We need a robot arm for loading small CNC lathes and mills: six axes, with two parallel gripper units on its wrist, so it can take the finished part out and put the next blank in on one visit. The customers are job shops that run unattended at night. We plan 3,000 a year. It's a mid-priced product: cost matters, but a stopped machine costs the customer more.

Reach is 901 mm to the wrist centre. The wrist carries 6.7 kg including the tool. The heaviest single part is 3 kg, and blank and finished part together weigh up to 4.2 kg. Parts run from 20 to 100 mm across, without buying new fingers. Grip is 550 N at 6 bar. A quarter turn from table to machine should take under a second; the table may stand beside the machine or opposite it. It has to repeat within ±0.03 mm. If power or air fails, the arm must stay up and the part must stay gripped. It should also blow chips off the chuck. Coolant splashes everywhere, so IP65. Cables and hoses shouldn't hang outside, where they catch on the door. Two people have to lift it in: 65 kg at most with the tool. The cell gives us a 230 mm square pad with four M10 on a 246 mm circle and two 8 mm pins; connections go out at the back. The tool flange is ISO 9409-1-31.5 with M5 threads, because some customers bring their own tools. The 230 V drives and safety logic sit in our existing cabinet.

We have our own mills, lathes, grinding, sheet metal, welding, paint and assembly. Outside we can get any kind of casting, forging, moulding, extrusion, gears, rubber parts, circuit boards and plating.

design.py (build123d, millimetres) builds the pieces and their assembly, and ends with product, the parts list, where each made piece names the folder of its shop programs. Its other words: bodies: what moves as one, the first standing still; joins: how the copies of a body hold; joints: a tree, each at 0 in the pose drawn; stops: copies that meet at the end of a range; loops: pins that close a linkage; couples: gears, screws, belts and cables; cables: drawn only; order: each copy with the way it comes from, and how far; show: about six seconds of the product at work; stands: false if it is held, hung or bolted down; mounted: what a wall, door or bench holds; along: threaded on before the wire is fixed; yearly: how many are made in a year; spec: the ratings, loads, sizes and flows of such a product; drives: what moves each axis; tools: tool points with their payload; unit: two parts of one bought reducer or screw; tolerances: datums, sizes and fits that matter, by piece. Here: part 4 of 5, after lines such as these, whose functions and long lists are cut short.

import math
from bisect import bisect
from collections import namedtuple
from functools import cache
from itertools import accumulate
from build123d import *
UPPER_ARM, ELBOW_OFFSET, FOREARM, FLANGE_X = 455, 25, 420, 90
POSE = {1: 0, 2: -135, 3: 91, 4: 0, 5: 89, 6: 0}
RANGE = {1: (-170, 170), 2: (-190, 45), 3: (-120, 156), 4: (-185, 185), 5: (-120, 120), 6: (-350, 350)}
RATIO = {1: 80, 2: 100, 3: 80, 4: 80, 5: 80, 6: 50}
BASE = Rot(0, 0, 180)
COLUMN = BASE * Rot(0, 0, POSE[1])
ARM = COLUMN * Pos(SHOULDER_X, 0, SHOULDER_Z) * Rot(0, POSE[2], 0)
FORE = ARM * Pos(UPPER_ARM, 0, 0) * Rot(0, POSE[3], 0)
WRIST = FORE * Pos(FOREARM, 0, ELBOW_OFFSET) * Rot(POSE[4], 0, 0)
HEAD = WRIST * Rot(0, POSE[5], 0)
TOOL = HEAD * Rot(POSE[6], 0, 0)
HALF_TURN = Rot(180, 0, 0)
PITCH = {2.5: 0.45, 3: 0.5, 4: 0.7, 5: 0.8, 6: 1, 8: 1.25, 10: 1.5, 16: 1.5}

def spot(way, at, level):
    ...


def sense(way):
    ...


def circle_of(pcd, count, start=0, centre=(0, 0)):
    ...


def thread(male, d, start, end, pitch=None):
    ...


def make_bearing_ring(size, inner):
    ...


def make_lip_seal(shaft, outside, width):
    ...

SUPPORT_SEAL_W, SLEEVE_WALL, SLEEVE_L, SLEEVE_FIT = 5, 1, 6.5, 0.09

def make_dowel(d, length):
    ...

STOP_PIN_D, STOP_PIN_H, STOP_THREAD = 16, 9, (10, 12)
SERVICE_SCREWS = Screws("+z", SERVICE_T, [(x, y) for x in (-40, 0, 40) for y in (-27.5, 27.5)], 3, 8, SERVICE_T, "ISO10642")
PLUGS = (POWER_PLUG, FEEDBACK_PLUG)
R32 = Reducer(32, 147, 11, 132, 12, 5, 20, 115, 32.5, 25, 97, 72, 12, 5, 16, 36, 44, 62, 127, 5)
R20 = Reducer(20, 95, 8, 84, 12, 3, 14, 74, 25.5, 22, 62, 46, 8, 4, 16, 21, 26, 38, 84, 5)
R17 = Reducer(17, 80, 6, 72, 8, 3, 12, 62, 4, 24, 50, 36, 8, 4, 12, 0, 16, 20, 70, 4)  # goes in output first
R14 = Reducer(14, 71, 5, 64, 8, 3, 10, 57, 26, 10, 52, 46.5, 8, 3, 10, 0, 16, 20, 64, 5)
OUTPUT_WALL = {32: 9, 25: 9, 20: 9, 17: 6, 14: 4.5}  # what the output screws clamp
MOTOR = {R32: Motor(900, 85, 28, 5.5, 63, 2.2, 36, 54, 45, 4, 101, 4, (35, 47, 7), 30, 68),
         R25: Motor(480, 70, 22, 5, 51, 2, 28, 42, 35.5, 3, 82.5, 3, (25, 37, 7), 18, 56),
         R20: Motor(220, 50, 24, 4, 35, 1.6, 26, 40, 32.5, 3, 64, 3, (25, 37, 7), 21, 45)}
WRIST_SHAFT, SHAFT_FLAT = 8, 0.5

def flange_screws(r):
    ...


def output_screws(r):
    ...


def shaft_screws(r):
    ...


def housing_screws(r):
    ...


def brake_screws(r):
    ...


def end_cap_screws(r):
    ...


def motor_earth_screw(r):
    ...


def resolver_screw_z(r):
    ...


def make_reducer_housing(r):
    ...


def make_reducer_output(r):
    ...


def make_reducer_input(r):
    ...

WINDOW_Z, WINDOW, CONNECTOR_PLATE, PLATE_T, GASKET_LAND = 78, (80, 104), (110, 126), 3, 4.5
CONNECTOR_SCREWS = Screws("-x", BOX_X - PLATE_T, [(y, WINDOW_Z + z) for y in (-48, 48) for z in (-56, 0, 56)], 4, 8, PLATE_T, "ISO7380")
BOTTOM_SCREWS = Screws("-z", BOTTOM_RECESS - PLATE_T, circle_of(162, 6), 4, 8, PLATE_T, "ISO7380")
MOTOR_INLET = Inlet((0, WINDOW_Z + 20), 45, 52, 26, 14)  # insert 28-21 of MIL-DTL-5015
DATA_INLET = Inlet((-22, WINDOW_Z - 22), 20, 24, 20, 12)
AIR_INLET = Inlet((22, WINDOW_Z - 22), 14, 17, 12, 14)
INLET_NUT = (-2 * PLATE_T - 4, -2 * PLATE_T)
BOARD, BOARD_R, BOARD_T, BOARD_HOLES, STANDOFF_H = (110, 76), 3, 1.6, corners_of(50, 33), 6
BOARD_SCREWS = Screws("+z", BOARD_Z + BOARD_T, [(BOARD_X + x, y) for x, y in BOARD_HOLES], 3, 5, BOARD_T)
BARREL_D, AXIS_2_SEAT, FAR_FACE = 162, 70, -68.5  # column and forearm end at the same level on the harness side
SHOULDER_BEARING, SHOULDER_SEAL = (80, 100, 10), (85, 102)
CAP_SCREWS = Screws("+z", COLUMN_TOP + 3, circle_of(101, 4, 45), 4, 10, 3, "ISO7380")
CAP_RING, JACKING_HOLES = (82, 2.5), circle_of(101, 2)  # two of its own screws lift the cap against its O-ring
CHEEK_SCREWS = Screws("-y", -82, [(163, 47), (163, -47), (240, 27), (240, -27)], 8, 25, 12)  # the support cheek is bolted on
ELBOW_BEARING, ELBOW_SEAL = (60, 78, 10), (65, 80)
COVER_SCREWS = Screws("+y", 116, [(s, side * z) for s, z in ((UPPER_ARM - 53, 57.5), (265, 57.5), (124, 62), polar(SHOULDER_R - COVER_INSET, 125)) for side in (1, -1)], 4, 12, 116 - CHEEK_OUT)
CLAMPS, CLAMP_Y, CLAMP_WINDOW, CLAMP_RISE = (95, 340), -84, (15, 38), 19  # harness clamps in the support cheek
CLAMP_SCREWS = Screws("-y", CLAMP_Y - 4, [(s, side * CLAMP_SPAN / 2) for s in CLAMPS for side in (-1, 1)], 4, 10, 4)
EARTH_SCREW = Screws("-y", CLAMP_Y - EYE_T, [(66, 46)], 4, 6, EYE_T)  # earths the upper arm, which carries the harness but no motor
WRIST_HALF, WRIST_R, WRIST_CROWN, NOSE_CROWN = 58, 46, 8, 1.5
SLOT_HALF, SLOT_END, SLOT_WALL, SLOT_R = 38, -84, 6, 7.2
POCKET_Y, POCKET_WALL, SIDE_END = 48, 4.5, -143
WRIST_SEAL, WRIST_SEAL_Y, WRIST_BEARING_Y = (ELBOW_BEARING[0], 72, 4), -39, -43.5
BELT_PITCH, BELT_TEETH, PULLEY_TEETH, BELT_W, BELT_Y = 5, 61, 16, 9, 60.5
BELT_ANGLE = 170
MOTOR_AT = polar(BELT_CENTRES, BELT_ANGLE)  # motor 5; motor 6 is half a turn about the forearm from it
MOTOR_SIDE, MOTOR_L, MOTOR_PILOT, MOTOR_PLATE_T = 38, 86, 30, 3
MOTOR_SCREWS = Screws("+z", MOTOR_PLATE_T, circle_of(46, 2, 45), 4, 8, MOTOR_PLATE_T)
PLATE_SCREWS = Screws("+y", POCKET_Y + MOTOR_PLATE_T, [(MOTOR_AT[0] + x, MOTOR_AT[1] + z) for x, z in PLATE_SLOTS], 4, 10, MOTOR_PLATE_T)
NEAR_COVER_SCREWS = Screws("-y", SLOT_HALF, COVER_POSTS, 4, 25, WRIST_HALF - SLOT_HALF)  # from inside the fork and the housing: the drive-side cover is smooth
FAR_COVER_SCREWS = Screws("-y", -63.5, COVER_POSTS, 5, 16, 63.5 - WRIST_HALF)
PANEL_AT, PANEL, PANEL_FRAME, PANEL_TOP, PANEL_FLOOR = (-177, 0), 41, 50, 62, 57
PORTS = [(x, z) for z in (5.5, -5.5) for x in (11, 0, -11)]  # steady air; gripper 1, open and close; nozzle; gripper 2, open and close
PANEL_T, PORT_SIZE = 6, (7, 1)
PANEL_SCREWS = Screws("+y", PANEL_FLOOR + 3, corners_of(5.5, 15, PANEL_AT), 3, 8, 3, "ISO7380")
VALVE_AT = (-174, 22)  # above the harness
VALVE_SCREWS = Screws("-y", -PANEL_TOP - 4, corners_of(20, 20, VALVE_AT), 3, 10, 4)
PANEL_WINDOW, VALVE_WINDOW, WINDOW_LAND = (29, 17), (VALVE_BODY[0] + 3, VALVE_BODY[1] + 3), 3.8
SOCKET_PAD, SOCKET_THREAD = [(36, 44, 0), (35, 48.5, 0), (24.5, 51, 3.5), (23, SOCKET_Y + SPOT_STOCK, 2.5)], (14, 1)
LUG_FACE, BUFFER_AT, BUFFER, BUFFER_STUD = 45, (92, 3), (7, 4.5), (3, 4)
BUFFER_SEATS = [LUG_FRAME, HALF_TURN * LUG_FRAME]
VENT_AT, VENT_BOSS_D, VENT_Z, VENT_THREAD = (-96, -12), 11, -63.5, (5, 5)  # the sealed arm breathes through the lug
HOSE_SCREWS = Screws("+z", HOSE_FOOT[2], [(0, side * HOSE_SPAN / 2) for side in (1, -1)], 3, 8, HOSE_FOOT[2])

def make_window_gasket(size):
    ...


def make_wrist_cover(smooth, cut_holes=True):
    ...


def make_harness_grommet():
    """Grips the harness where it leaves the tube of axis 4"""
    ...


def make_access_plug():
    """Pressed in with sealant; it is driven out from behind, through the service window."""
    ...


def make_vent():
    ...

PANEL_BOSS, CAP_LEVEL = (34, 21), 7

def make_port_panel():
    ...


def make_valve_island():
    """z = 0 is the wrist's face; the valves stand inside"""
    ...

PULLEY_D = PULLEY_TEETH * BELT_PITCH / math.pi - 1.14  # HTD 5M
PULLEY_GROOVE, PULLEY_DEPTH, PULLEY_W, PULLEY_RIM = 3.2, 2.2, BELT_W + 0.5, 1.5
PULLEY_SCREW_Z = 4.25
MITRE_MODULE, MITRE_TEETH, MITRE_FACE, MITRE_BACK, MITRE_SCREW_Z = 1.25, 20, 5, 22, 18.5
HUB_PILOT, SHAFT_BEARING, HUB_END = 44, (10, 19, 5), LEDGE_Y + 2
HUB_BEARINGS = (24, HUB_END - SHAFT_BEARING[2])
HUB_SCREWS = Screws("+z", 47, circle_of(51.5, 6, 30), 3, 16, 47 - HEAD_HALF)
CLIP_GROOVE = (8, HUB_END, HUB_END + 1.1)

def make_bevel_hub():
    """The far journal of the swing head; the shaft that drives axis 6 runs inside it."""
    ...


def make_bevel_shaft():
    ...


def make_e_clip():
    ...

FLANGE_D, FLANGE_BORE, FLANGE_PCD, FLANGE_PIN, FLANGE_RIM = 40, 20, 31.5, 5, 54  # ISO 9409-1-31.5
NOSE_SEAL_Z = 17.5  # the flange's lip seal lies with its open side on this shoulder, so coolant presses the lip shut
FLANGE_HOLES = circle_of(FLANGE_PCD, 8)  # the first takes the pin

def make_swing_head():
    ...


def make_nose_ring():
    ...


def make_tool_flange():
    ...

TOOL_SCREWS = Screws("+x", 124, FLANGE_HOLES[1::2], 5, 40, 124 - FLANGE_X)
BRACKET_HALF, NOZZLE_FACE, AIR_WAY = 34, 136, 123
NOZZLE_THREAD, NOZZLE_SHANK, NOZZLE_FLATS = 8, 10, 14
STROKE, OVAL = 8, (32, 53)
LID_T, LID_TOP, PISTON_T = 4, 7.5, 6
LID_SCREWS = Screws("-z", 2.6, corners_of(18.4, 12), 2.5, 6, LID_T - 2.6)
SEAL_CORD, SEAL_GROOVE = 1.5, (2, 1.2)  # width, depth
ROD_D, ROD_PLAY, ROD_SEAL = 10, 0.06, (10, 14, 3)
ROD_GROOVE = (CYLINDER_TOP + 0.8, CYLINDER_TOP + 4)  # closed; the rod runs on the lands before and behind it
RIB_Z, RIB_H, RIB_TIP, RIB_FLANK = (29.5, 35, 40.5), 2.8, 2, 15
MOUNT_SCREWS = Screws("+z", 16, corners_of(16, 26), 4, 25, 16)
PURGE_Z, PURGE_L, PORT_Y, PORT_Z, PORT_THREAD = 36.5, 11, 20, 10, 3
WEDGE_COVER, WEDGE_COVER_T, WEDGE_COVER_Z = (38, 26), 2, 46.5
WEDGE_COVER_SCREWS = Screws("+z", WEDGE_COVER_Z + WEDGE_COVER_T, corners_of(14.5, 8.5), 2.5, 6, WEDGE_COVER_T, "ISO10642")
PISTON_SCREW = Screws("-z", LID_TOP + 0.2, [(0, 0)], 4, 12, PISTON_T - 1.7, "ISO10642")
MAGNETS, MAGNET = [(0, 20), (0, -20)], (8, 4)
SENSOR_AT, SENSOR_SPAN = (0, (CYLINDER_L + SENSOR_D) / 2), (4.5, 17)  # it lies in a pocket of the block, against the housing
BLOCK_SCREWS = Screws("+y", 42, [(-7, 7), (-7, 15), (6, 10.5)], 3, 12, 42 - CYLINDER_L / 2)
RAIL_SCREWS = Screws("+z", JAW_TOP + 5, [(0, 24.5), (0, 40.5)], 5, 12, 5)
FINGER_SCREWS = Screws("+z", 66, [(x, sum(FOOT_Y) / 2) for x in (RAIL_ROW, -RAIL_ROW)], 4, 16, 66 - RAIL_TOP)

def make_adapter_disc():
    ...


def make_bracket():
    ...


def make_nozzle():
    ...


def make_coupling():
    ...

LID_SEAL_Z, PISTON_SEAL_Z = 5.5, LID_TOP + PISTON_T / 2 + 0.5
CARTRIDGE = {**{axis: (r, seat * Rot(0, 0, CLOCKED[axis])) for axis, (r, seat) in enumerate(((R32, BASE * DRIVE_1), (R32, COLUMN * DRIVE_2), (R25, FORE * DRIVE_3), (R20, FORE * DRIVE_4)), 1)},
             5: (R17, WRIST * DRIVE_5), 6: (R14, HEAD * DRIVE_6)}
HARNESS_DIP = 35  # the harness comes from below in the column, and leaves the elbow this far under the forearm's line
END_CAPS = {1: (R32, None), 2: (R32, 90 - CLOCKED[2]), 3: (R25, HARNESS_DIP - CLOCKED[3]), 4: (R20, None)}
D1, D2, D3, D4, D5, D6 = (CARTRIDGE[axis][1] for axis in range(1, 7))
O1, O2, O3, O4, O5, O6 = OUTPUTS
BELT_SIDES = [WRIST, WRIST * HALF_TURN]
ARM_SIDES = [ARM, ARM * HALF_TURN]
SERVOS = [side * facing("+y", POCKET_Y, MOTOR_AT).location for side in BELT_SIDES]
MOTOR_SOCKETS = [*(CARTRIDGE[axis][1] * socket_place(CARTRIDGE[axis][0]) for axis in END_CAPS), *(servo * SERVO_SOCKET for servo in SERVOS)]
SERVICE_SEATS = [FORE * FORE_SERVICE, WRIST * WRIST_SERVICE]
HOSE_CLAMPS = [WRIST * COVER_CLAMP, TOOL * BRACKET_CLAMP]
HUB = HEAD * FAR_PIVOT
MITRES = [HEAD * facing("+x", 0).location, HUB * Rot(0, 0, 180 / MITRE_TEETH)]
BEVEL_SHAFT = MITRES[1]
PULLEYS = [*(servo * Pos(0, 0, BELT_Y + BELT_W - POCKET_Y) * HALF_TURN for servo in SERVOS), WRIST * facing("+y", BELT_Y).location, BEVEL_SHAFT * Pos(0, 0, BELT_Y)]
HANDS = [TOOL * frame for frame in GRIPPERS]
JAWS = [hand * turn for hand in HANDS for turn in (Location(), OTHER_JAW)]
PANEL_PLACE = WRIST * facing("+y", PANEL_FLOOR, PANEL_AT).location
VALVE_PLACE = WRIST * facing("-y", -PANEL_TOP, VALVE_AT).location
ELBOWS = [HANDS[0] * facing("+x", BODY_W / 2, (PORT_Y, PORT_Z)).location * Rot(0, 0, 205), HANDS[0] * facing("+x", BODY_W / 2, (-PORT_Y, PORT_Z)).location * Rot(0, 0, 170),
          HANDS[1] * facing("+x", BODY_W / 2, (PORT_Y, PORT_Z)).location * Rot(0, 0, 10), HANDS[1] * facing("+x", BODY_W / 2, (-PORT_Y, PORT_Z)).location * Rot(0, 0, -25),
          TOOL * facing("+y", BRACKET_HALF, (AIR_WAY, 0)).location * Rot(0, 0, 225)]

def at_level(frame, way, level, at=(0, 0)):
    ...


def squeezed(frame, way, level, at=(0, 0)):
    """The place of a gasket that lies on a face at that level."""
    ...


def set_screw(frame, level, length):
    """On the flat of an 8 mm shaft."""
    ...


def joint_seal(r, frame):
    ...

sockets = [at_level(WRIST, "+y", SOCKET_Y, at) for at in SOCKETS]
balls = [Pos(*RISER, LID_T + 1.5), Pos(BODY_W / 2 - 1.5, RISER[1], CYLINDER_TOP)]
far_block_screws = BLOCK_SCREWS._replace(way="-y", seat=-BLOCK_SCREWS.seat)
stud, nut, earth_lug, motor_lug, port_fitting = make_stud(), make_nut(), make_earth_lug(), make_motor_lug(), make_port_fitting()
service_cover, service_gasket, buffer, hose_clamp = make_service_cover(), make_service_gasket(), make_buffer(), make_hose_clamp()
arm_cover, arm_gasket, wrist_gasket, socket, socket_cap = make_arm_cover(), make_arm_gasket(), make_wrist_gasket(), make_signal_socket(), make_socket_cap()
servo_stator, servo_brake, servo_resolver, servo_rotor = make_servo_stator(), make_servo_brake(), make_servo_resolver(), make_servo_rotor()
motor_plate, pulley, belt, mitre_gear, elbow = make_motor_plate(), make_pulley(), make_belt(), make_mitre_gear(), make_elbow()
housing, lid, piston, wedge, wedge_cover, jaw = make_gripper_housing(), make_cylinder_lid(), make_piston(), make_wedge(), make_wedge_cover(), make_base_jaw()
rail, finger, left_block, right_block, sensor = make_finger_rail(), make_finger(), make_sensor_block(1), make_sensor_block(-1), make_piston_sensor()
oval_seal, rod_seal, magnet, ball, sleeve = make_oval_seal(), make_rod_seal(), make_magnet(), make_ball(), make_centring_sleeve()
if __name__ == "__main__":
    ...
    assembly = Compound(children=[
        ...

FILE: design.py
        O4 * Pos(0, 0, R20.out_z) * make_harness_grommet(),  # Harness grommet-1
        at_level(WRIST, "+x", SLOT_END) * make_access_plug(),  # Access plug-1
        at_level(WRIST, "-z", VENT_Z, VENT_AT) * make_vent(),  # Vent-1
        *[WRIST * seat * buffer for seat in BUFFER_SEATS],  # Axis 5 buffer
        WRIST * make_wrist_cover(True),  # Axis 5 belt cover-1
        WRIST * HALF_TURN * make_wrist_cover(False),  # Axis 6 belt cover-1
        *[squeezed(side, "+y", WRIST_HALF) * wrist_gasket for side in BELT_SIDES],  # Wrist gasket
        *NEAR_COVER_SCREWS.placed(WRIST),  # Axis 5 cover screw
        *FAR_COVER_SCREWS.placed(WRIST),  # Axis 6 cover screw
        squeezed(WRIST, "-y", PANEL_FLOOR, PANEL_AT) * make_window_gasket(PANEL_WINDOW),  # Panel gasket-1
        PANEL_PLACE * make_port_panel(),  # Port panel-1
        *PANEL_SCREWS.placed(WRIST),  # Panel screw
        PANEL_PLACE * Pos(*PORTS[0], PANEL_T) * make_coupling(),  # Air coupling-1
        *[PANEL_PLACE * Pos(*at, PANEL_T) * port_fitting for at in PORTS[1:]],  # Port fitting
        *[place * socket for place in sockets],  # Signal socket
        *[place * socket_cap for place in sockets],  # Socket cap
        squeezed(WRIST, "+y", -PANEL_TOP, VALVE_AT) * make_window_gasket(VALVE_WINDOW),  # Valve gasket-1
        VALVE_PLACE * make_valve_island(),  # Valve island-1
        *VALVE_SCREWS.placed(WRIST),  # Valve screw
        *[place * servo_stator for place in SERVOS],  # Wrist motor stator
        *[place * servo_rotor for place in SERVOS],  # Wrist motor rotor
        *[place * servo_brake for place in SERVOS],  # Wrist motor brake
        *[place * servo_resolver for place in SERVOS],  # Wrist motor resolver
        *[at_level(side, "-y", POCKET_Y + MOTOR_PLATE_T, MOTOR_AT) * motor_plate for side in BELT_SIDES],  # Motor plate
        *MOTOR_SCREWS.placed(*SERVOS),  # Wrist motor screw
        *PLATE_SCREWS.placed(*BELT_SIDES),  # Motor plate screw
        *[place * pulley for place in PULLEYS],  # Pulley
        *[set_screw(place, PULLEY_SCREW_Z, 6) for place in PULLEYS],  # Pulley set screw
        *[at_level(side, "+y", BELT_Y) * Rot(0, 0, -BELT_ANGLE) * belt for side in BELT_SIDES],  # Toothed belt
        D5 * make_reducer_housing(R17),  # Axis 5 reducer housing-1
        O5 * make_reducer_output(R17),  # Axis 5 reducer output-1
        D5 * make_reducer_input(R17),  # Axis 5 wave generator-1
        *flange_screws(R17).placed(D5),  # Size 17 flange screw
        *output_screws(R17).placed(O5),  # Size 17 output screw
        joint_seal(R17, D5),  # Size 17 lip seal-1
        HEAD * make_swing_head(),  # Swing head-1
        HUB * make_bevel_hub(),  # Bevel hub-1
        *HUB_SCREWS.placed(HUB),  # Hub screw
        *[HUB * Pos(0, 0, z) * make_bearing_ring(SHAFT_BEARING, True) for z in HUB_BEARINGS],  # Bevel bearing inner ring
        *[HUB * Pos(0, 0, z) * make_bearing_ring(SHAFT_BEARING, False) for z in HUB_BEARINGS],  # Bevel bearing outer ring
        BEVEL_SHAFT * make_bevel_shaft(),  # Bevel shaft-1
        HUB * Pos(0, 0, CLIP_GROOVE[1] + 0.05) * make_e_clip(),  # Bevel shaft clip-1
        *[place * mitre_gear for place in MITRES],  # Mitre gear
        *[set_screw(place, MITRE_SCREW_Z, 5) for place in MITRES],  # Gear set screw
        D6 * make_reducer_housing(R14),  # Axis 6 reducer housing-1
        O6 * make_reducer_output(R14),  # Axis 6 reducer output-1
        D6 * make_reducer_input(R14),  # Axis 6 wave generator-1
        *flange_screws(R14).placed(D6),  # Size 14 flange screw
        *output_screws(R14).placed(O6),  # Size 14 output screw
        D6 * make_nose_ring(),  # Nose ring-1
        at_level(D6, "-z", NOSE_SEAL_Z) * make_lip_seal(FLANGE_RIM, R14.seal, R14.seal_w),  # Flange lip seal-1
        O6 * make_tool_flange(),  # Tool flange-1
        at_level(TOOL, "+x", FLANGE_X - 5, FLANGE_HOLES[0]) * make_dowel(FLANGE_PIN, 16),  # Flange dowel-1
        TOOL * make_adapter_disc(),  # Adapter disc-1
        TOOL * make_bracket(),  # Bracket-1
        *TOOL_SCREWS.placed(TOOL),  # Tool screw
        *[place * hose_clamp for place in HOSE_CLAMPS],  # Hose clamp
        *HOSE_SCREWS.placed(*HOSE_CLAMPS),  # Hose clamp screw
        at_level(TOOL, "+x", NOZZLE_FACE) * make_nozzle(),  # Nozzle-1
        *[place * elbow for place in ELBOWS],  # Air elbow
        *[hand * housing for hand in HANDS],  # Gripper housing
        *[hand * Pos(*at, 0) * sleeve for hand in HANDS for at in MOUNT_SCREWS.at[::2]],  # Centring sleeve
        *MOUNT_SCREWS.placed(*HANDS),  # Gripper screw
        *[hand * place * ball for hand in HANDS for place in balls],  # Sealing ball
        *[hand * lid for hand in HANDS],  # Cylinder lid
        *[hand * Pos(0, 0, LID_SEAL_Z) * oval_seal for hand in HANDS],  # Lid O-ring
        *LID_SCREWS.placed(*HANDS),  # Lid screw
        *[hand * piston for hand in HANDS],  # Piston
        *[hand * Pos(0, 0, PISTON_SEAL_Z) * oval_seal for hand in HANDS],  # Piston O-ring
        *[hand * Pos(*at, LID_TOP + PISTON_T - MAGNET[1] - 0.2) * magnet for hand in HANDS for at in MAGNETS],  # Piston magnet
        *PISTON_SCREW.placed(*HANDS),  # Piston screw
        *[hand * Pos(0, 0, ROD_GROOVE[1] - ROD_SEAL[2]) * rod_seal for hand in HANDS],  # Rod seal
        *[hand * wedge for hand in HANDS],  # Wedge hook
        *[hand * Pos(0, 0, WEDGE_COVER_Z) * wedge_cover for hand in HANDS],  # Wedge cover
        *WEDGE_COVER_SCREWS.placed(*HANDS),  # Wedge cover screw
        *[place * jaw for place in JAWS],  # Base jaw
        *[place * rail for place in JAWS],  # Finger rail
        *RAIL_SCREWS.placed(*JAWS),  # Rail screw
        *[place * finger for place in JAWS],  # Finger
        *FINGER_SCREWS.placed(*JAWS),  # Finger screw
        *[hand * left_block for hand in HANDS],  # Left sensor block
        *[hand * right_block for hand in HANDS],  # Right sensor block
        *[placed for hand in HANDS for placed in BLOCK_SCREWS.placed(hand) + far_block_screws.placed(hand)],  # Block screw
        *[hand * Pos(SENSOR_AT[0], side * SENSOR_AT[1], 0) * sensor for hand, side in zip(HANDS, (-1, 1))],  # Piston sensor
    ])


# ---------------------------------------------------------------- product
def point(frame, *at):
    return [round(c, 3) + 0 for c in (frame * Pos(*at)).position]


def heading(frame, way):
    """A way of that frame, given as "+x" or as a vector, in the product's frame."""
    local = spot(way, (0, 0), sense(way)) if isinstance(way, str) else Vector(way).normalized()
    return [round(c, 5) + 0 for c in (frame * Pos(local)).position - frame.position]


def copies(name, count=1, nth=1):
    """The nth set of that many copies."""
    return [f"{name}-{k + 1}" for k in range((nth - 1) * count, nth * count)]


def each(nth, *names):
    return [f"{name}-{nth}" for name in names]


def of_drive(axis, *names):
    return each(2 if axis == 2 else 1, *(f"Size {CARTRIDGE[axis][0].size} {name}" for name in names))


SCREW_SETS = {"flange": flange_screws, "output": output_screws, "shaft": shaft_screws, "housing": housing_screws, "brake": brake_screws}


def drive_screws(axis, *kinds):
    r = CARTRIDGE[axis][0]
    return [copy for kind in kinds for copy in copies(f"Size {r.size} {kind} screw", len(SCREW_SETS[kind](r).at), 2 if axis == 2 else 1)]


def reducer(axis):
    return each(1, f"Axis {axis} reducer housing", f"Axis {axis} reducer output", f"Axis {axis} wave generator")


def made(folder, material, finish, **more):
    return {"folder": folder, "material": material, "finish": finish, **more}


def bought(name, finish, material, grams, *threads):
    return {"bought": name, "finish": finish, "material": material, "grams": grams, **({"threads": list(threads)} if threads else {})}


def screw(screws, finish="blackened steel"):
    return {"bought": screws.size, "finish": finish}


def axial(male, d, start, end, pitch=None):
    return thread(male, d, (0, 0, start), (0, 0, end), pitch)


WHITE, GREY, DARK, BRIGHT = "#f4f4f4 paint", "#c4c4c4 plastic", "#8c8c8c paint", "#d6d6d6 paint"
BLACK, LIME, SATIN, LIME_FLAKE = "#1d1c21 anodised", "#b5b800 anodised", "#f4f4f4 anodised", "#b5b800 flake coat"
CAST, DIE_CAST, ALLOY, STEEL, NYLON = "aluminium A356", "aluminium A380", "aluminium 6061-T6", "alloy steel 42CrMo4", "PA6-GF30"
REDUCER_GRAMS = {32: (3160, 940, 260), 25: (1470, 440, 130), 20: (960, 290, 80), 17: (470, 230, 45), 14: (470, 110, 70)}  # housing, output, input
MOTOR_GRAMS = {32: (660, 330, 270, 28, 25, 150, 18), 25: (370, 170, 205, 22, 18, 110, 14), 20: (205, 78, 125, 22, 9, 70, 14)}  # stator, rotor, brake, hub, disc, resolver, its rotor
BRAKE_TORQUE = {32: 3.2, 25: 1.5, 20: 0.6}
# Rated and peak, N m: within what the motor gives at 75% and what the reducer bears. Motor 4 first gives 0.3 N m to its reducer's seals and grease.
TORQUE = {1: (118, 304), 2: (215, 333), 3: (92, 137), 4: (23, 67), 5: (17, 43), 6: (6.9, 18)}
PISTON_FORCE, GRIP_FORCE = 838, 550  # closing, on the rod side, at 6 bar; opening gives 885 N
PART_KG = 3  # either gripper takes 3 kg; the arm's rated load is 6.7 kg with the tool, so blank and finished part together weigh 4.2 kg at most


def reducer_pieces(axis):
    r = CARTRIDGE[axis][0]
    name = f"high-torque strain wave reducer size {r.size}, ratio {RATIO[axis]}, with crossed roller bearing" + ", hollow shaft" * (r in MOTOR)
    threads = [housing_screws(r).listed(9) if r in MOTOR else [], output_screws(r).listed(r.out_length - OUTPUT_WALL[r.size] + 1.5), shaft_screws(r).listed(4.6) if r in MOTOR else []]
    return {copy[:-2]: bought(name, "steel", STEEL, grams, *holes) for copy, grams, holes in zip(reducer(axis), REDUCER_GRAMS[r.size], threads)}


def bearing_pieces(name, size, grams):
    text = f"thin section ball bearing 618{size[0] // 5 if size[0] > 10 else 0:02d}, {size[0]} x {size[1]} x {size[2]}, sealed, C3"
    return {f"{name} inner ring": bought(text, "steel", "bearing steel 100Cr6", round(0.4 * grams)), f"{name} outer ring": bought(text, "steel", "bearing steel 100Cr6", round(0.6 * grams))}


def lip_seal(shaft, outside, width):
    return bought(f"rotary shaft lip seal {shaft} x {outside} x {width}, FKM, narrow section, made to size", "black rubber", "rubber FKM", round(outside / 6))


def wear_sleeve(track):
    return bought(f"hardened wear sleeve {track - 2 * SLEEVE_WALL} x {track} x {SLEEVE_L}", "stainless steel", "stainless steel 420", round(0.16 * track))


def drive_screw(r, kind):
    return screw(SCREW_SETS[kind](r), "zinc steel" if kind == "flange" else "blackened steel")  # flange screws lie outside the seals, and are coated with zinc flake


def cartridge_pieces(r):
    m, size, grams = MOTOR[r], f"Size {r.size}", MOTOR_GRAMS[r.size]
    motor = f"frameless servo motor {m.od} x {m.stack}, {m.watts} W, 230 V, 6000 rpm at most, with thermistor for overload protection"
    brake, resolver = f"spring-applied holding brake 24 V, {BRAKE_TORQUE[r.size]} N m, with splined hub", f"hollow shaft resolver, bore {m.bearing[0] - 1}"
    return {f"{size} motor housing": made(f"motor_housing_{r.size}", ALLOY, "aluminium"), f"{size} rotor shaft": made(f"rotor_shaft_{r.size}", "steel C45", "steel"),
            f"{size} stator": bought(motor, "copper", "electrical steel M270-35A", grams[0]),
            f"{size} rotor": bought(motor, "steel", "mild steel S235", grams[1]),
            f"{size} brake": bought(brake, "blackened steel", "mild steel S235", grams[2]), f"{size} brake hub": bought(brake, "steel", "steel C45", grams[3]),
            f"{size} brake disc": bought(brake, "steel", "mild steel S235", grams[4]),
            f"{size} resolver": bought(resolver, "aluminium", ALLOY, grams[5], *end_cap_screws(r).listed(6)),
            f"{size} resolver rotor": bought(resolver, "steel", "mild steel S235", grams[6], thread(False, 3, *((m.bearing[0] / 2 + x, 0, resolver_screw_z(r)) for x in (-0.5, 3)))),
            f"{size} lip seal": lip_seal(r.body, r.seal, r.seal_w), **bearing_pieces(f"{size} bearing", m.bearing, m.bearing[0] - 5),
            **{f"{size} {kind} screw": drive_screw(r, kind) for kind in SCREW_SETS}}


def inlet_pieces(name, inlet, text, grams):
    return {name: bought(text, "nickel", "brass C360", grams, axial(True, inlet.thread, -inlet.inside, 0, 1.5)),
            f"{name} nut": bought(f"lock nut M{inlet.thread} x 1.5", "nickel", "brass C360", round(inlet.thread / 2.2 - 3), axial(False, inlet.thread, *INLET_NUT, 1.5))}


SERVO = "AC servo motor 38 square, 100 W, 230 V, with resolver, thermistor and 24 V brake 0.35 N m"
PIECES = {
    "Base": made("base", CAST, WHITE), "Column": made("column", CAST, WHITE), "Column cap": made("column_cap", ALLOY, WHITE),
    "Upper arm": made("upper_arm", CAST, WHITE), "Support cheek": made("support_cheek", CAST, WHITE), "Arm cover": made("arm_cover", CAST, WHITE),
    "Forearm": made("forearm", CAST, WHITE), "Wrist housing": made("wrist_housing", CAST, WHITE), "Swing head": made("swing_head", CAST, WHITE),
    "Axis 5 belt cover": made("belt_cover_5", DIE_CAST, WHITE), "Axis 6 belt cover": made("belt_cover_6", DIE_CAST, WHITE),
    "Connector plate": made("connector_plate", "stainless steel 304", "stainless steel"), "Bottom plate": made("bottom_plate", "mild steel S235", "zinc steel"),
    **{f"{name} gasket": made(f"{name.lower()}_gasket", "foam", GREY) for name in ("Connector", "Bottom", "Arm", "Wrist", "Panel", "Valve", "Service")},  # closed-cell NBR, against coolant
    "Resolver board": made("resolver_board", "FR4", "green"), "Board tray": made("board_tray", "steel DC01", "zinc steel"),
    "Axis 1 cable tube": made("cable_tube_1", ALLOY, "aluminium"), "Axis 4 cable tube": made("cable_tube_4", ALLOY, "aluminium"),
    "Harness clamp": made("harness_clamp", NYLON, "black plastic"), "Hose clamp": made("hose_clamp", NYLON, "white plastic"),
    **{f"Axis {axis} end cap": made(f"end_cap_{axis}", NYLON + " V0", "black plastic") for axis in END_CAPS},
    "Access plug": made("access_plug", ALLOY, WHITE), "Service cover": made("service_cover", "aluminium 5052-H32", WHITE), "Gauge bell": made("gauge_bell", ALLOY, "aluminium"),
    "Port panel": made("port_panel", ALLOY, DARK), "Motor plate": made("motor_plate", "mild steel S235", "zinc steel"),
    "Bevel hub": made("bevel_hub", "aluminium 7075-T6", "aluminium"), "Bevel shaft": made("bevel_shaft", "steel C45", "steel"),
    "Nose ring": made("nose_ring", ALLOY, WHITE), "Tool flange": made("tool_flange", "stainless steel 303", "stainless steel"),
    "Adapter disc": made("adapter_disc", ALLOY, BLACK), "Bracket": made("bracket", ALLOY, SATIN, threads=[thread(False, NOZZLE_THREAD, (NOZZLE_FACE, 0, 0), (NOZZLE_FACE - NOZZLE_SHANK - 2 * PITCH[NOZZLE_THREAD], 0, 0))]),
    "Nozzle": made("nozzle", "brass C360", "nickel", threads=[axial(True, NOZZLE_THREAD, -NOZZLE_SHANK, -1.5)]),
    "Gripper housing": made("gripper_housing", "aluminium 7075-T6", LIME), "Cylinder lid": made("cylinder_lid", ALLOY, LIME), "Piston": made("piston", ALLOY, "aluminium"),
    "Wedge hook": made("wedge_hook", STEEL, "steel"), "Base jaw": made("base_jaw", STEEL, LIME_FLAKE), "Wedge cover": made("wedge_cover", "stainless steel 304", "stainless steel"),
    "Finger rail": made("finger_rail", "aluminium 7075-T6", BLACK), "Finger": made("finger", ALLOY, SATIN),
    "Left sensor block": made("left_sensor_block", NYLON, "#111111 plastic"), "Right sensor block": made("right_sensor_block", NYLON, "#111111 plastic"),
    **{name: piece for r in MOTOR for name, piece in cartridge_pieces(r).items()},
    **{name: piece for axis in CARTRIDGE for name, piece in reducer_pieces(axis).items()},
    **{f"Size {r.size} {kind} screw": drive_screw(r, kind) for r in (R17, R14) for kind in ("flange", "output")},
    "Size 17 lip seal": lip_seal(R17.body, R17.seal, R17.seal_w), "Flange lip seal": lip_seal(FLANGE_RIM, R14.seal, R14.seal_w), "Wrist lip seal": lip_seal(*WRIST_SEAL),
    "Shoulder lip seal": lip_seal(*SHOULDER_SEAL, SUPPORT_SEAL_W), "Elbow lip seal": lip_seal(*ELBOW_SEAL, SUPPORT_SEAL_W),
    "Shoulder wear sleeve": wear_sleeve(SHOULDER_SEAL[0]), "Elbow wear sleeve": wear_sleeve(ELBOW_SEAL[0]),
    "Drive socket": bought("keyed twin socket, pitch 3, high-current series, 6 and 8 poles, 600 V, 13 A", "black plastic", "PA6 V0", 3),
    **{f"{name} plug": bought(f"keyed latching plug, pitch 3, high-current series, {plug.poles} poles, 600 V, 13 A, with crimp contacts for cores to 1.3 mm2", "black plastic", "PA6 V0", 2) for name, plug in zip(("Power", "Feedback"), PLUGS)},
    **bearing_pieces("Shoulder bearing", SHOULDER_BEARING, 150), **bearing_pieces("Support bearing", ELBOW_BEARING, 100), **bearing_pieces("Bevel bearing", SHAFT_BEARING, 5),
    "Wrist motor stator": bought(SERVO, "black paint", ALLOY, 300, *MOTOR_SCREWS.listed(7)), "Wrist motor rotor": bought(SERVO, "steel", "steel C45", 110),
    "Wrist motor brake": bought(SERVO, "blackened steel", "mild steel S235", 160), "Wrist motor resolver": bought(SERVO, "black plastic", "PA6-GF30", 50),
    "Pulley": bought(f"toothed pulley HTD {PULLEY_TEETH}-5M-{BELT_W:02d}, bore {WRIST_SHAFT}, one flange", "aluminium", ALLOY, 10,
                     thread(False, 3, (WRIST_SHAFT / 2, 0, PULLEY_SCREW_Z), (PULLEY_D / 2 - PULLEY_DEPTH, 0, PULLEY_SCREW_Z))),
    "Toothed belt": bought(f"toothed belt HTD {BELT_TEETH * BELT_PITCH}-5M-{BELT_W}", "black rubber", "rubber CR", 10),
    "Mitre gear": bought(f"bevel gear module {MITRE_MODULE}, {MITRE_TEETH} teeth, case-hardened", "steel", "case-hardening steel 16MnCr5", 22,
                         thread(False, 3, (4, 0, MITRE_SCREW_Z), (9, 0, MITRE_SCREW_Z))),
    **inlet_pieces("Motor socket", MOTOR_INLET, "keyed panel socket M45, 37 poles, 500 V, 13 A, with earth", 190),
    **inlet_pieces("Data socket", DATA_INLET, "keyed panel socket M20, 17 poles, 60 V, 4 A", 40), **inlet_pieces("Air inlet", AIR_INLET, "push-in bulkhead union M14 for 6 mm hose", 22),
    "Board standoff": bought(f"hexagon standoff M3 x {STANDOFF_H}, male and female", "zinc steel", "mild steel S235", 1.3,
                             axial(True, 3, 0, PLATE_T), axial(False, 3, PLATE_T + 1.5, PLATE_T + STANDOFF_H)),
    "Stop buffer pin": bought("stop pin M10 in a polyurethane sleeve 16 x 9", "#d9822b plastic", STEEL, 17, axial(True, STOP_THREAD[0], -STOP_THREAD[1], 0)),
    "Axis 5 buffer": bought(f"polyurethane buffer {BUFFER[0]} x {BUFFER[1]}, 90 Shore A, on a steel disc with an M{BUFFER_STUD[0]} stud", "#4a4a4a plastic", STEEL, 1, axial(True, BUFFER_STUD[0], -BUFFER_STUD[1], 0)),
    "Gauge cartridge": bought("zeroing gauge cartridge M6 with cap", BRIGHT, "stainless steel 303", 6, axial(True, 6, -6, 0)),
    "Gauge pin": bought("rest button M4", BRIGHT, "stainless steel 303", 2, axial(True, 4, -5, 0)),
    "Signal socket": bought("M12 panel socket, 8 poles, 30 V, 2 A", "#9a9a9a paint", "brass C360", 24, axial(True, SOCKET_THREAD[0], -8, 0, SOCKET_THREAD[1]), axial(True, 12, CAP_LEVEL, CAP_LEVEL + 5.5, 1)),
    "Socket cap": bought("screw cap M12", BRIGHT, "PA6", 1.3, axial(False, 12, CAP_LEVEL, CAP_LEVEL + 6.5, 1)),
    "Valve island": bought("valve island 24 V 3 W with input module: two 5/2 double solenoid valves 7.4 wide, each behind a non-return valve, one 2/2 valve and a silencer", GREY, "PA6-GF30", 160),
    "Air coupling": bought("self-sealing air coupling M7 with hose barb", BRIGHT, "brass C360", 3.5, axial(True, PORT_SIZE[0], -PANEL_T, 0, PORT_SIZE[1])),
    "Air elbow": bought("push-in elbow M5 for 4 mm hose", GREY, "PBT-GF30", 4, axial(True, 5, -PORT_THREAD, 0)),
    "Port fitting": bought("push-in bulkhead fitting M7 for 4 mm hose, with hose barb", "#6e6e6e plastic", "brass C360", 1.6, axial(True, PORT_SIZE[0], -PANEL_T, 0, PORT_SIZE[1])),
    "Vent": bought("pressure-equalising vent M5 with membrane and sealing ring, IP67", "#e4e4e4 plastic", "PA6-GF30", 0.4, axial(True, VENT_THREAD[0], -VENT_THREAD[1], 0)),
    "Cap O-ring": bought(f"O-ring {CAP_RING[0]} x {CAP_RING[1]}, NBR", "black rubber", "rubber NBR", 1.5),
    "Lid O-ring": bought(f"O-ring 42 x {SEAL_CORD}, NBR", "black rubber", "rubber NBR", 0.3), "Piston O-ring": bought(f"O-ring 42 x {SEAL_CORD}, NBR", "black rubber", "rubber NBR", 0.3),
    "Rod seal": bought("polyurethane rod seal 10 x 14 x 3", "#d9822b plastic", "TPU", 0.3), "Piston magnet": {"bought": f"MAGNET {MAGNET[0]}x{MAGNET[1]}"},
    "Piston sensor": bought("magnetic position sensor 4 mm, 24 V, two PNP outputs taught to open and gripped, from 2 mT, with four-core cable", "black plastic", "PA6", 2),
    "Centring sleeve": bought("centring sleeve 8 x 5", "steel", "steel C45", 1.3), "Sealing ball": {"bought": "BALL 2"}, "Bevel shaft clip": {"bought": "DIN6799 8"},
    "Earth lug": bought("insulated cable lug with an eye of 4.3, for 2.5 mm2", "tin", "copper", 0.8), "Harness grommet": bought("split rubber grommet 35 x 17 x 8.5", "black rubber", "rubber EPDM", 7),
    "Motor earth lug": bought("cable lug DIN 46234 3-1, with an eye of 3.2, for 0.5 to 1 mm2", "tin", "copper", 0.4),
    "Clinch stud": {"bought": "STUD M4x12"}, "Stud nut": {"bought": "ISO4032 M4"}, "Cheek dowel": {"bought": "ISO2338 8x20"}, "Flange dowel": {"bought": "ISO2338 5x16"},
    "Resolver set screw": {"bought": "ISO4026 M3x4"}, "Bell set screw": {"bought": "ISO4026 M3x4"},
    "Pulley set screw": {"bought": "ISO4026 M3x6"}, "Gear set screw": {"bought": "ISO4026 M3x5"},
    **{f"{name} screw": screw(screws) for name, screws in (
        ("Board", BOARD_SCREWS), ("Cheek", CHEEK_SCREWS), ("Clamp", CLAMP_SCREWS), ("Earth", EARTH_SCREW), ("Wrist motor", MOTOR_SCREWS), ("Motor plate", PLATE_SCREWS), ("Hub", HUB_SCREWS),
        ("Lid", LID_SCREWS), ("Piston", PISTON_SCREW), ("Rail", RAIL_SCREWS), ("Gripper", MOUNT_SCREWS), ("End cap", end_cap_screws(R32)), ("Motor earth", motor_earth_screw(R32)))},

    **{f"{name} screw": screw(screws, "stainless steel") for name, screws in (
        ("Connector plate", CONNECTOR_SCREWS), ("Bottom plate", BOTTOM_SCREWS), ("Cap", CAP_SCREWS), ("Axis 5 cover", NEAR_COVER_SCREWS), ("Axis 6 cover", FAR_COVER_SCREWS),
        ("Valve", VALVE_SCREWS), ("Wedge cover", WEDGE_COVER_SCREWS), ("Service", SERVICE_SCREWS), ("Hose clamp", HOSE_SCREWS))},
    **{f"{name} screw": screw(screws, BRIGHT) for name, screws in (("Arm cover", COVER_SCREWS), ("Tool", TOOL_SCREWS), ("Finger", FINGER_SCREWS), ("Block", BLOCK_SCREWS))},
    "Panel screw": screw(PANEL_SCREWS, DARK),
}


def plugs(axis):
    return each(axis, "Power plug", "Feedback plug")


def standing(axis):
    """What of a drive stays with the link that holds it."""
    motor = [*of_drive(axis, "motor housing", "stator", "brake", "resolver", "bearing outer ring"), *drive_screws(axis, "housing", "brake"),
             f"Axis {axis} end cap-1", *copies("End cap screw", 2, axis), *each(axis, "Drive socket", "Motor earth lug", "Motor earth screw"), *plugs(axis)] if axis < 5 else []
    return [reducer(axis)[0], *drive_screws(axis, "flange"), *motor]


def driven(axis):
    return [reducer(axis)[1], *drive_screws(axis, "output"), *(of_drive(axis, "lip seal") if axis < 6 else [])]


def spinning(axis):
    return [reducer(axis)[2], *of_drive(axis, "rotor shaft", "rotor", "brake hub", "brake disc", "resolver rotor", "bearing inner ring"), f"Resolver set screw-{axis}", *drive_screws(axis, "shaft")]


def servo(nth):
    return each(nth, "Wrist motor stator", "Wrist motor brake", "Wrist motor resolver", "Wrist motor rotor")


def gripper_case(nth):
    sets = (("Centring sleeve", 2), ("Gripper screw", 4), ("Sealing ball", 2), ("Lid screw", 4), ("Wedge cover screw", 4), ("Block screw", 6))
    single = each(nth, "Gripper housing", "Cylinder lid", "Lid O-ring", "Rod seal", "Wedge cover", "Left sensor block", "Right sensor block", "Piston sensor")
    return single + [c for name, count in sets for c in copies(name, count, nth)]


BODIES = {
    "base": ["Base-1", *standing(1)],
    "column": [*each(1, "Column", "Column cap", "Cap O-ring", "Axis 1 cable tube", "Shoulder bearing inner ring", "Shoulder wear sleeve"), *copies("Cap screw", 4), "Stop buffer pin-2", *driven(1), *standing(2)],
    "upper arm": [*each(1, "Upper arm", "Support cheek", "Shoulder bearing outer ring", "Support bearing outer ring", "Shoulder lip seal", "Elbow lip seal"), *copies("Cheek screw", 4), *copies("Cheek dowel", 2),
                  *copies("Harness clamp", 2), *copies("Clamp screw", 4), *copies("Arm cover", 2), *copies("Arm gasket", 2), *copies("Arm cover screw", 16),
                  *copies("Gauge cartridge", 2), "Earth lug-2", "Earth screw-1", *driven(2), *driven(3)],
    "forearm": [*each(1, "Forearm", "Support bearing inner ring", "Elbow wear sleeve", "Service cover", "Service gasket"), *copies("Service screw", 6), "Gauge cartridge-3", "Stop buffer pin-3",
                *standing(3), *standing(4)],
    "wrist": [*each(1, "Wrist housing", "Axis 4 cable tube", "Access plug", "Vent", "Axis 5 belt cover", "Axis 6 belt cover", "Port panel", "Air coupling", "Valve island",
                    "Panel gasket", "Valve gasket", "Harness grommet", "Gauge bell", "Bell set screw", "Wrist lip seal", "Hose clamp"),
              *each(2, "Service cover", "Service gasket"), *copies("Service screw", 6, 2), *copies("Axis 5 cover screw", 3), *copies("Axis 6 cover screw", 3), *plugs(5), *plugs(6),
              *[c for name in ("Wrist gasket", "Signal socket", "Socket cap", "Motor plate", "Toothed belt", "Axis 5 buffer", "Hose clamp screw") for c in copies(name, 2)],
              *copies("Panel screw", 4), *copies("Port fitting", 5), *copies("Valve screw", 4), *copies("Wrist motor screw", 4), *copies("Motor plate screw", 6), *servo(1)[:3], *servo(2)[:3],
              "Gauge cartridge-4", "Support bearing outer ring-2", *driven(4), *standing(5)],
    "swing head": [*each(1, "Swing head", "Bevel hub", "Nose ring", "Flange lip seal"), *copies("Hub screw", 6), *copies("Bevel bearing outer ring", 2), "Support bearing inner ring-2",
                   *copies("Gauge pin", 2), *driven(5), *standing(6)],
    "tool": [*each(1, "Tool flange", "Flange dowel", "Adapter disc", "Bracket", "Nozzle"), *copies("Tool screw", 4), *copies("Air elbow", 5),
             "Hose clamp-2", *copies("Hose clamp screw", 2, 2), *gripper_case(1), *gripper_case(2), *driven(6)],
    **{f"rotor {axis}": spinning(axis) for axis in range(1, 5)},
    **{f"rotor {4 + nth}": each(nth, "Wrist motor rotor", "Pulley", "Pulley set screw") for nth in (1, 2)},
    "input 5": [reducer(5)[2], *each(3, "Pulley", "Pulley set screw")],
    "input 6": [reducer(6)[2], *each(1, "Mitre gear", "Gear set screw")],
    "bevel shaft": [*each(1, "Bevel shaft", "Bevel shaft clip"), *each(2, "Mitre gear", "Gear set screw"), *each(4, "Pulley", "Pulley set screw"), *copies("Bevel bearing inner ring", 2)],
    **{f"piston {nth}": [*each(nth, "Piston", "Piston O-ring", "Piston screw", "Wedge hook"), *copies("Piston magnet", 2, nth)] for nth in (1, 2)},
    **{f"jaw {nth}": [*each(nth, "Base jaw", "Finger rail", "Finger"), *copies("Rail screw", 2, nth), *copies("Finger screw", 2, nth)] for nth in range(1, 5)},
}
LINKS = list(BODIES)[:7]
AXES = {1: (COLUMN, "+z"), 2: (ARM, "+y"), 3: (FORE, "+y"), 4: (WRIST, "+x"), 5: (HEAD, "+y"), 6: (TOOL, "+x")}
HOLDER = {1: "base", 2: "column", 3: "forearm", 4: "forearm", 5: "wrist", 6: "swing head"}  # the link that carries each reducer's housing
INPUT = {axis: f"rotor {axis}" if axis < 5 else f"input {axis}" for axis in AXES}


def joint(name, kind, on, moves, frame, way, **more):
    return {"name": name, "type": kind, "on": on, "moves": moves, "at": point(frame, 0, 0, 0), "axis": heading(frame, way), **more}


JOINTS = [
    *(joint(f"axis {axis}", "hinge", LINKS[axis - 1], LINKS[axis], *AXES[axis], range=[end - POSE[axis] for end in RANGE[axis]]) for axis in AXES),
    *(joint(INPUT[axis], "hinge", HOLDER[axis], INPUT[axis], *AXES[axis]) for axis in AXES),
    joint("bevel shaft", "hinge", "swing head", "bevel shaft", HEAD, "+y"),
    *(joint(f"rotor {4 + nth}", "hinge", "wrist", f"rotor {4 + nth}", SERVOS[nth - 1], way) for nth, way in ((1, "+z"), (2, "-z"))),
    *(joint(f"gripper {nth}", "slide", "tool", f"piston {nth}", hand, "+z", range=[0, STROKE]) for nth, hand in enumerate(HANDS, 1)),
    *(joint(f"jaw {nth}", "slide", "tool", f"jaw {nth}", place * Pos(0, 0, RIB_Z[1]), "+y", range=[0, STROKE]) for nth, place in enumerate(JAWS, 1)),
]

JOINS = [
    *([*of_drive(axis, inner, outer), how] for axis in range(1, 5) for inner, outer, how in (
        ("stator", "motor housing", "glue"), ("rotor", "rotor shaft", "glue"), ("bearing inner ring", "rotor shaft", "press"))),
    *([plug, f"Drive socket-{axis}" if axis < 5 else f"Wrist motor brake-{axis - 4}", "snap"] for axis in AXES for plug in plugs(axis)),
    *([*of_drive(axis, "lip seal"), f"{link}-1", "press"] for axis, link in enumerate(("Column", "Upper arm", "Upper arm", "Wrist housing", "Swing head"), 1)),
    *([dowel, "Upper arm-1", "press"] for dowel in copies("Cheek dowel", 2)),
    *([inner, outer, "press"] for inner, outer in (
        ("Shoulder bearing outer ring-1", "Support cheek-1"), ("Support bearing outer ring-1", "Support cheek-1"), ("Wrist lip seal-1", "Wrist housing-1"),
        ("Shoulder lip seal-1", "Support cheek-1"), ("Elbow lip seal-1", "Support cheek-1"),
        ("Clinch stud-1", "Board tray-1"), ("Clinch stud-2", "Bottom plate-1"), ("Clinch stud-3", "Bottom plate-1"), ("Harness grommet-1", "Wrist housing-1"), ("Access plug-1", "Wrist housing-1"),
        ("Shoulder wear sleeve-1", "Column-1"), ("Elbow wear sleeve-1", "Forearm-1"), ("Support bearing inner ring-2", "Bevel hub-1"),
        ("Flange lip seal-1", "Nose ring-1"), ("Nose ring-1", reducer(6)[0]))),
    *([f"Axis {axis} cable tube-1", reducer(axis)[1], "glue"] for axis in (1, 4)),
    *([*each(nth, "Wedge hook", "Piston"), "glue"] for nth in (1, 2)),  # seals the rod in the piston; the screw carries the load
    ["Bevel bearing inner ring-1", "Bevel shaft-1", "press"], ["Bevel bearing outer ring-2", "Bevel hub-1", "press"], ["Bevel bearing inner ring-2", "Bevel shaft-1", "glue"],  # the last by retaining compound
    ["Bevel shaft clip-1", "Bevel shaft-1", "snap"],
    *([part, f"Gripper housing-{nth}", "press"] for nth in (1, 2) for part in [f"Rod seal-{nth}", *copies("Sealing ball", 2, nth)]),
    *([magnet, f"Piston-{nth}", "glue"] for nth in (1, 2) for magnet in copies("Piston magnet", 2, nth)),
]


def put(names, frame=None, way="+z", travel=40, **more):
    names = [names] if isinstance(names, str) else names
    return {"put": names, **({"from": heading(frame, way), "travel": travel} if frame else {}), **more}


def step(frame, way, length):
    return [length * c for c in heading(frame, way)]


def group(name, *steps):
    return {"group": name, "steps": list(steps)}


def cartridge_steps(axis):
    frame = CARTRIDGE[axis][1]
    behind = lambda names, travel: put(names, frame, "-z", travel)
    return [group(f"stator {axis}", put(of_drive(axis, "motor housing")), put(of_drive(axis, "stator"), frame, "+z", 60)),
            group(f"end cap {axis}", put(f"Axis {axis} end cap-1"), put(f"Drive socket-{axis}", frame, "+z", 20)),
            group(f"drive {axis}", put(reducer(axis)), behind(of_drive(axis, "rotor shaft"), 20), behind(drive_screws(axis, "shaft"), 80), behind(of_drive(axis, "rotor"), 70),
                  behind(f"@stator {axis}", 90), behind(drive_screws(axis, "housing"), 70), behind(of_drive(axis, "bearing inner ring", "bearing outer ring"), 40),
                  behind(of_drive(axis, "brake", "brake hub", "brake disc"), 30), behind(of_drive(axis, "resolver rotor"), 20), put(f"Resolver set screw-{axis}", frame, "+x", 40),
                  behind(of_drive(axis, "resolver"), 20), behind(drive_screws(axis, "brake"), 35), behind(f"@end cap {axis}", 30), behind(copies("End cap screw", 2, axis), 25),
                  *(put(name, frame, "-y", 15) for name in each(axis, "Motor earth lug", "Motor earth screw")), *tube_steps(axis))]


def tube_steps(axis):
    tube = [put(f"Axis {axis} cable tube-1", CARTRIDGE[axis][1], "+z", 160)] if axis in (1, 4) else []
    return tube + [put("Gauge bell-1", O4, "-z", 30), put("Bell set screw-1", O4, "-x", 30)] * (axis == 4)


def plug_in(axis, *moves, turn=1):
    """Each plug, the farther first, comes by those moves, as (frame, way, length), to stand before its socket."""
    return [put(plug, path=[step(MOTOR_SOCKETS[axis - 1], "+z", 8), *(step(*move) for move in moves)]) for plug in plugs(axis)[::turn]]


def service_steps(nth):
    return [put(names, SERVICE_SEATS[nth - 1], "+z", 15) for names in (f"Service gasket-{nth}", f"Service cover-{nth}", copies("Service screw", 6, nth))]


def drive_in(axis):
    frame = CARTRIDGE[axis][1]
    return [put(f"@drive {axis}", frame, "+z", 160), put(drive_screws(axis, "flange"), frame)]


def gripper_steps(nth):
    hand = HANDS[nth - 1]
    pair = (2 * nth - 1, 2 * nth)
    blocks, ways = each(nth, "Left sensor block", "Right sensor block")[::(-1) ** nth], ("+y", "-y")[::(-1) ** nth]  # the first holds the sensor
    return [group(f"sensor {nth}", put(blocks[0]), put(f"Piston sensor-{nth}", hand, ways[1], 10)),
            group(f"piston {nth}", put(f"Piston-{nth}"), put(copies("Piston magnet", 2, nth), hand, "+z", 10), put(f"Piston O-ring-{nth}", in_place="opened")),
            group(f"lid {nth}", put(f"Cylinder lid-{nth}"), put(f"Lid O-ring-{nth}", in_place="opened")),
            group(f"gripper {nth}", put(f"Gripper housing-{nth}"), put(f"Sealing ball-{2 * nth - 1}", hand, "-z", 10), put(f"Sealing ball-{2 * nth}", hand, "+x", 10),
                  put(f"Rod seal-{nth}", hand, "-z", 30), *(put(f"Base jaw-{k}", JAWS[k - 1], "+y", 60) for k in pair),
                  put(f"Wedge hook-{nth}", hand, "+z", 50, aside={f"Base jaw-{k}": step(JAWS[k - 1], "+y", 22) for k in pair}),  # its hooks catch the jaws and draw them in
                  put(f"@piston {nth}", hand, "-z", 20), put(f"Piston screw-{nth}", hand, "-z", 30), put(f"@lid {nth}", hand, "-z", 15), put(copies("Lid screw", 4, nth), hand, "-z", 15),
                  put(f"Wedge cover-{nth}", hand, "+z", 10), put(copies("Wedge cover screw", 4, nth), hand, "+z", 15),
                  put(blocks[1], hand, ways[1], 20), put(f"@sensor {nth}", hand, ways[0], 20),
                  put(copies("Block screw", 3, 2 * nth - 1), hand, "+y", 25), put(copies("Block screw", 3, 2 * nth), hand, "-y", 25), put(copies("Air elbow", 2, nth), hand, "+x", 10)),
            put(copies("Centring sleeve", 2, nth), hand, "+z", 10), put(f"@gripper {nth}", hand, "+z", 15), put(copies("Gripper screw", 4, nth), hand, "+z", 65),
            *(put(names, hand, "+z", 30) for k in pair for names in (f"Finger rail-{k}", copies("Rail screw", 2, k), f"Finger-{k}", copies("Finger screw", 2, k)))]


def belt_steps(nth):
    side, (motor_pulley, shaft_pulley) = BELT_SIDES[nth - 1], (nth, nth + 2)
    return [group(f"servo {nth}", put(servo(nth)), put(f"Motor plate-{nth}", side, "+y", 30), put(copies("Wrist motor screw", 2, nth), side, "+y", 30),
                  put(f"Pulley-{motor_pulley}", side, "+y", 20), put(f"Pulley set screw-{motor_pulley}", PULLEYS[motor_pulley - 1], "+x", 20)),
            put(f"@servo {nth}", side, "+y", 110), put(copies("Motor plate screw", 3, nth), side, "+y", 30),
            put(f"Pulley-{shaft_pulley}", side, "+y", 20), put(f"Pulley set screw-{shaft_pulley}", PULLEYS[shaft_pulley - 1], "+x", 20),
            put(f"Toothed belt-{nth}", in_place="wound")]  # slipped over both pulleys while the motor plate is slack


def seal_in(axis):
    return put(of_drive(axis, "lip seal"), CARTRIDGE[axis][1], "-z", 30)


ORDER = [
    put("Base-1"), put("Stop buffer pin-1", BASE), *cartridge_steps(1), *drive_in(1), *plug_in(1, (BASE, "-z", 100)),
    group("column", put("Column-1"), seal_in(1), put("Stop buffer pin-2", COLUMN, "-y"), put("Shoulder wear sleeve-1", COLUMN, "-y")),
    put("@column", D1), put(drive_screws(1, "output"), D1, "+z", 300), *cartridge_steps(2), *drive_in(2), *plug_in(2, (COLUMN, (-1, 1, 0), 28), (COLUMN, "+z", 50)),
    group("column cap", put("Column cap-1"), put("Cap O-ring-1", in_place="opened")), put("@column cap", COLUMN), put(copies("Cap screw", 4), COLUMN),
    group("upper arm", put("Upper arm-1"), seal_in(2), seal_in(3), put(copies("Gauge cartridge", 2), ARM, "+y")),
    put("@upper arm", D2), put(drive_screws(2, "output"), D2), *cartridge_steps(3), *cartridge_steps(4),
    group("forearm", put("Forearm-1"), *drive_in(3), *drive_in(4), put("Stop buffer pin-3", FORE, "-y"), put("Gauge cartridge-3", FORE, "+y"), put("Elbow wear sleeve-1", FORE, "-y"),
          *plug_in(3, (FORE, "-y", 8), (FORE, "+x", 47), (FORE, "-y", 42), turn=-1), *plug_in(4, (FORE, "-y", 40)), *service_steps(1)),
    put("@forearm", D3, "-z", 160), put(drive_screws(3, "output"), D3),
    group("support cheek", put("Support cheek-1"), *(put(each(1, f"{name} bearing inner ring", f"{name} bearing outer ring"), ARM, "+y") for name in ("Shoulder", "Support")),
          put(each(1, "Shoulder lip seal", "Elbow lip seal"), ARM, "+y"),
          put(copies("Harness clamp", 2), ARM, "-y"), put(copies("Clamp screw", 4), ARM, "-y"), put("Earth lug-2", ARM, "-y"), put("Earth screw-1", ARM, "-y")),
    put("@support cheek", ARM, "-y"), put(copies("Cheek screw", 4), ARM, "-y", 60), put(copies("Cheek dowel", 2), ARM, "-y", 60),
    group("wrist", put("Wrist housing-1"), seal_in(4), put("Wrist lip seal-1", WRIST, "-y"), put("Gauge cartridge-4", WRIST, "+y"), put(copies("Signal socket", 2), WRIST, "+y"), put(copies("Socket cap", 2), WRIST, "+y")),
    put("@wrist", D4), put(drive_screws(4, "output"), D4, "+z", 260), put("Harness grommet-1", D4, "+z", 270),
    put("Access plug-1", WRIST, "+x", 140), put("Vent-1", WRIST, "-z", 15), *(put(f"Axis 5 buffer-{nth}", WRIST * seat, "+z", 15) for nth, seat in enumerate(BUFFER_SEATS, 1)),
    group("swing head", put("Swing head-1"), seal_in(5), put(copies("Gauge pin", 2), HEAD, "+x")),
    put("@swing head", HEAD, "+x", 110), put(reducer(5), D5, "-z"), put(drive_screws(5, "flange"), D5, "-z"), put(drive_screws(5, "output"), D5, "+z", 100),
    group("bevel shaft", put("Bevel shaft-1"), put(each(1, "Bevel bearing inner ring", "Bevel bearing outer ring"), HUB, "+z", 50)),
    group("bevel hub", put("Bevel hub-1"), put(each(2, "Support bearing inner ring", "Support bearing outer ring"), HUB, "-z", 30),
          put(each(2, "Bevel bearing inner ring", "Bevel bearing outer ring"), HUB, "+z", 15), put("@bevel shaft", HUB, "-z", 60),
          put("Bevel shaft clip-1", HUB, "-x", 20), put("Mitre gear-2", HUB, "-z", 20), put("Gear set screw-2", MITRES[1], "+x", 20)),
    put("@bevel hub", HUB, "+z", 60), put(copies("Hub screw", 6), HUB),
    group("drive 6", put(reducer(6)), put("Mitre gear-1", D6, "-z", 20), put("Gear set screw-1", MITRES[0], "+x", 20)),
    *drive_in(6), put("Tool flange-1", D6), put(drive_screws(6, "output"), D6),
    group("nose ring", put("Nose ring-1"), put("Flange lip seal-1", D6, "-z", 25)), put("@nose ring", D6),
    *belt_steps(1), *belt_steps(2),
    put("Wrist gasket-1", WRIST, "+y"), put("Axis 5 belt cover-1", WRIST, "+y"),
    *(put(f"Axis 5 cover screw-{nth}", path=[step(WRIST, "-y", 32), step(WRIST, way, 50)]) for nth, way in ((1, "+z"), (2, "-z"))),
    put("Axis 5 cover screw-3", path=[step(WRIST, "-y", 44), step(WRIST, "+z", 70)]), *plug_in(5, (WRIST, "+z", 60)), *plug_in(6, (WRIST, "+z", 100), turn=-1),
    put("Wrist gasket-2", WRIST, "-y"), put("Axis 6 belt cover-1", WRIST, "-y"), put(copies("Axis 6 cover screw", 3), WRIST, "-y"),
    put("Panel gasket-1", WRIST, "+y"), put("Port panel-1", WRIST, "+y"), put(copies("Panel screw", 4), WRIST, "+y"), put(["Air coupling-1", *copies("Port fitting", 5)], WRIST, "+y"),
    put("Valve gasket-1", WRIST, "-y"), put("Valve island-1", WRIST, "-y", 90), put(copies("Valve screw", 4), WRIST, "-y"), *service_steps(2),
    *(put(names, side, "+y") for nth, side in enumerate(ARM_SIDES, 1) for names in (f"Arm gasket-{nth}", f"Arm cover-{nth}", copies("Arm cover screw", 8, nth))),
    group("drawer", put("Board tray-1"), put("Clinch stud-1", BASE, "-z", 15), put("Connector plate-1", BASE, "-x"), put(each(1, "Motor socket", "Data socket", "Air inlet"), BASE, "-x"),
          put(each(1, "Motor socket nut", "Data socket nut", "Air inlet nut"), BASE, "+x"), put(copies("Board standoff", 4), BASE, "+z", 10),
          put("Resolver board-1", path=[step(BASE, "+z", 2), step(BASE, "+x", 4), step(BASE, "+z", 70)]), put(copies("Board screw", 4), BASE, "+z", 70),
          *(put(name, BASE, "+z", 20) for name in ("Stud nut-1", "Earth lug-1", "Stud nut-2"))),
    put("Connector gasket-1", BASE, "-x"), put("@drawer", BASE, "-x", 150), put(copies("Connector plate screw", 6), BASE, "-x"),
    group("bottom plate", put("Bottom plate-1"), put(["Clinch stud-2", "Clinch stud-3"], BASE, "-z", 15), put("Harness clamp-3", BASE), put(copies("Stud nut", 2, 2), BASE)),
    put("Bottom gasket-1", BASE, "-z"), put("@bottom plate", BASE, "-z"), put(copies("Bottom plate screw", 6), BASE, "-z"),
    put("Flange dowel-1", TOOL, "+x"), put("Adapter disc-1", TOOL, "+x"), put("Bracket-1", TOOL, "+x"), put(copies("Tool screw", 4), TOOL, "+x", 65),
    put("Nozzle-1", TOOL, "+x"), put("Air elbow-5", TOOL, "+y"), *gripper_steps(1), *gripper_steps(2),
    *(put(names, place, "+z", 40) for nth, place in enumerate(HOSE_CLAMPS, 1) for names in (f"Hose clamp-{nth}", copies("Hose clamp screw", 2, nth))),
]

# Electrics. The controller, with its six drives and the two-channel stop circuit, stands in a cabinet of its own.
#   230 V three-phase from each drive, by the motor socket: motors 1 and 2 (5.4 A, 13 A peak), 3 (3.1 A, 8 A), 4 (1.6 A, 4.2 A), 5 and 6 (0.8 A, 2.4 A).
#   24 V, 2.5 A from the brake outputs, by the same socket and leads: six brakes. A stop cuts the drives and this rail, and the brakes close.
#   24 V, 1 A from the controller's buffered supply, by the data socket: the resolver board (0.15 A), and by the I/O lead the valve island, both signal sockets and the piston sensors.
#     The buffer outlasts a power cut until the brakes have closed; the board counts the motors' turns so long, and keeps them in its FRAM.
#   5 V and the 8 kHz excitation from the resolver board: six resolvers, each on its lead with the motor's temperature sensor.
#   Air at 6 bar from the inlet to the valve island, and from there to the six ports of the panel. Five clear hoses go on from the panel to the grippers and the nozzle
#     The valves stay set without power, and their non-return valves keep the grip when the supply fails.
#   Earth runs from the motor socket to a stud on the tray, in each motor's lead to its housing, and on from motor 2 to the upper arm. The controller fuses every rail.
#     On drives 1 to 4 it ends in a lug under a screw of its own; the screws of housing and reducer bond the link that holds the drive.
# Inside the arm a lead has no jacket: it is a greased bundle of fine-stranded 600 V ETFE cores, which slide on each other as it twists, in a screen and a braided sleeve.
#   Motors 1 and 2: 4 x 1 mm2, motor 3: 4 x 0.75, motors 4 to 6: 4 x 0.5, each with a brake pair of 0.25. Resolvers: four pairs of 0.14.
#   The crimped contacts go into their plugs when the harness is laid, and one plug at a time parts a motor from it.
def via(body, frame, at, way):
    return [body, point(frame, *at), heading(frame, way)]


def cable(d, finish, *through):
    return {"d": d, "finish": finish, "through": list(through)}


MOTOR_LEAD, RESOLVER_LEAD = {1: 7, 2: 7, 3: 6.5, 4: 5, 5: 5, 6: 5}, 4.5
LANES = ["air", "I/O", *(f"{kind} {axis}" for axis in (5, 6, 4, 3, 2) for kind in ("motor", "resolver"))]
TUBE_1_LANES = dict(zip(["air", "I/O", "motor 5", "motor 3", "resolver 5", "motor 6", "resolver 6", "motor 2", "motor 4", "resolver 4", "resolver 3", "resolver 2"],
                        circle_of(18.6, 9) + circle_of(5.4, 3)))
TUBE_4_LANES = circle_of(10.6, 6)
CAP_GAP, HARNESS_Y, LANE_W, LANE_H = FAR_FACE + 12.8, CLAMP_Y - CLAMP_RISE, 6, 5.4  # between an end cap and the wall; under the far cover; two layers of lanes
ELBOW_WAY = FORE * Rot(0, HARNESS_DIP, 0)


def lane(name):
    """Across the harness, and which layer: thick and thin leads lie in turn."""
    k = LANES.index(name)
    column = ((k // 2 + 1) // 2) * (-1) ** (k // 2)
    return LANE_W * column, LANE_H / 2 * (-1) ** (k + column)
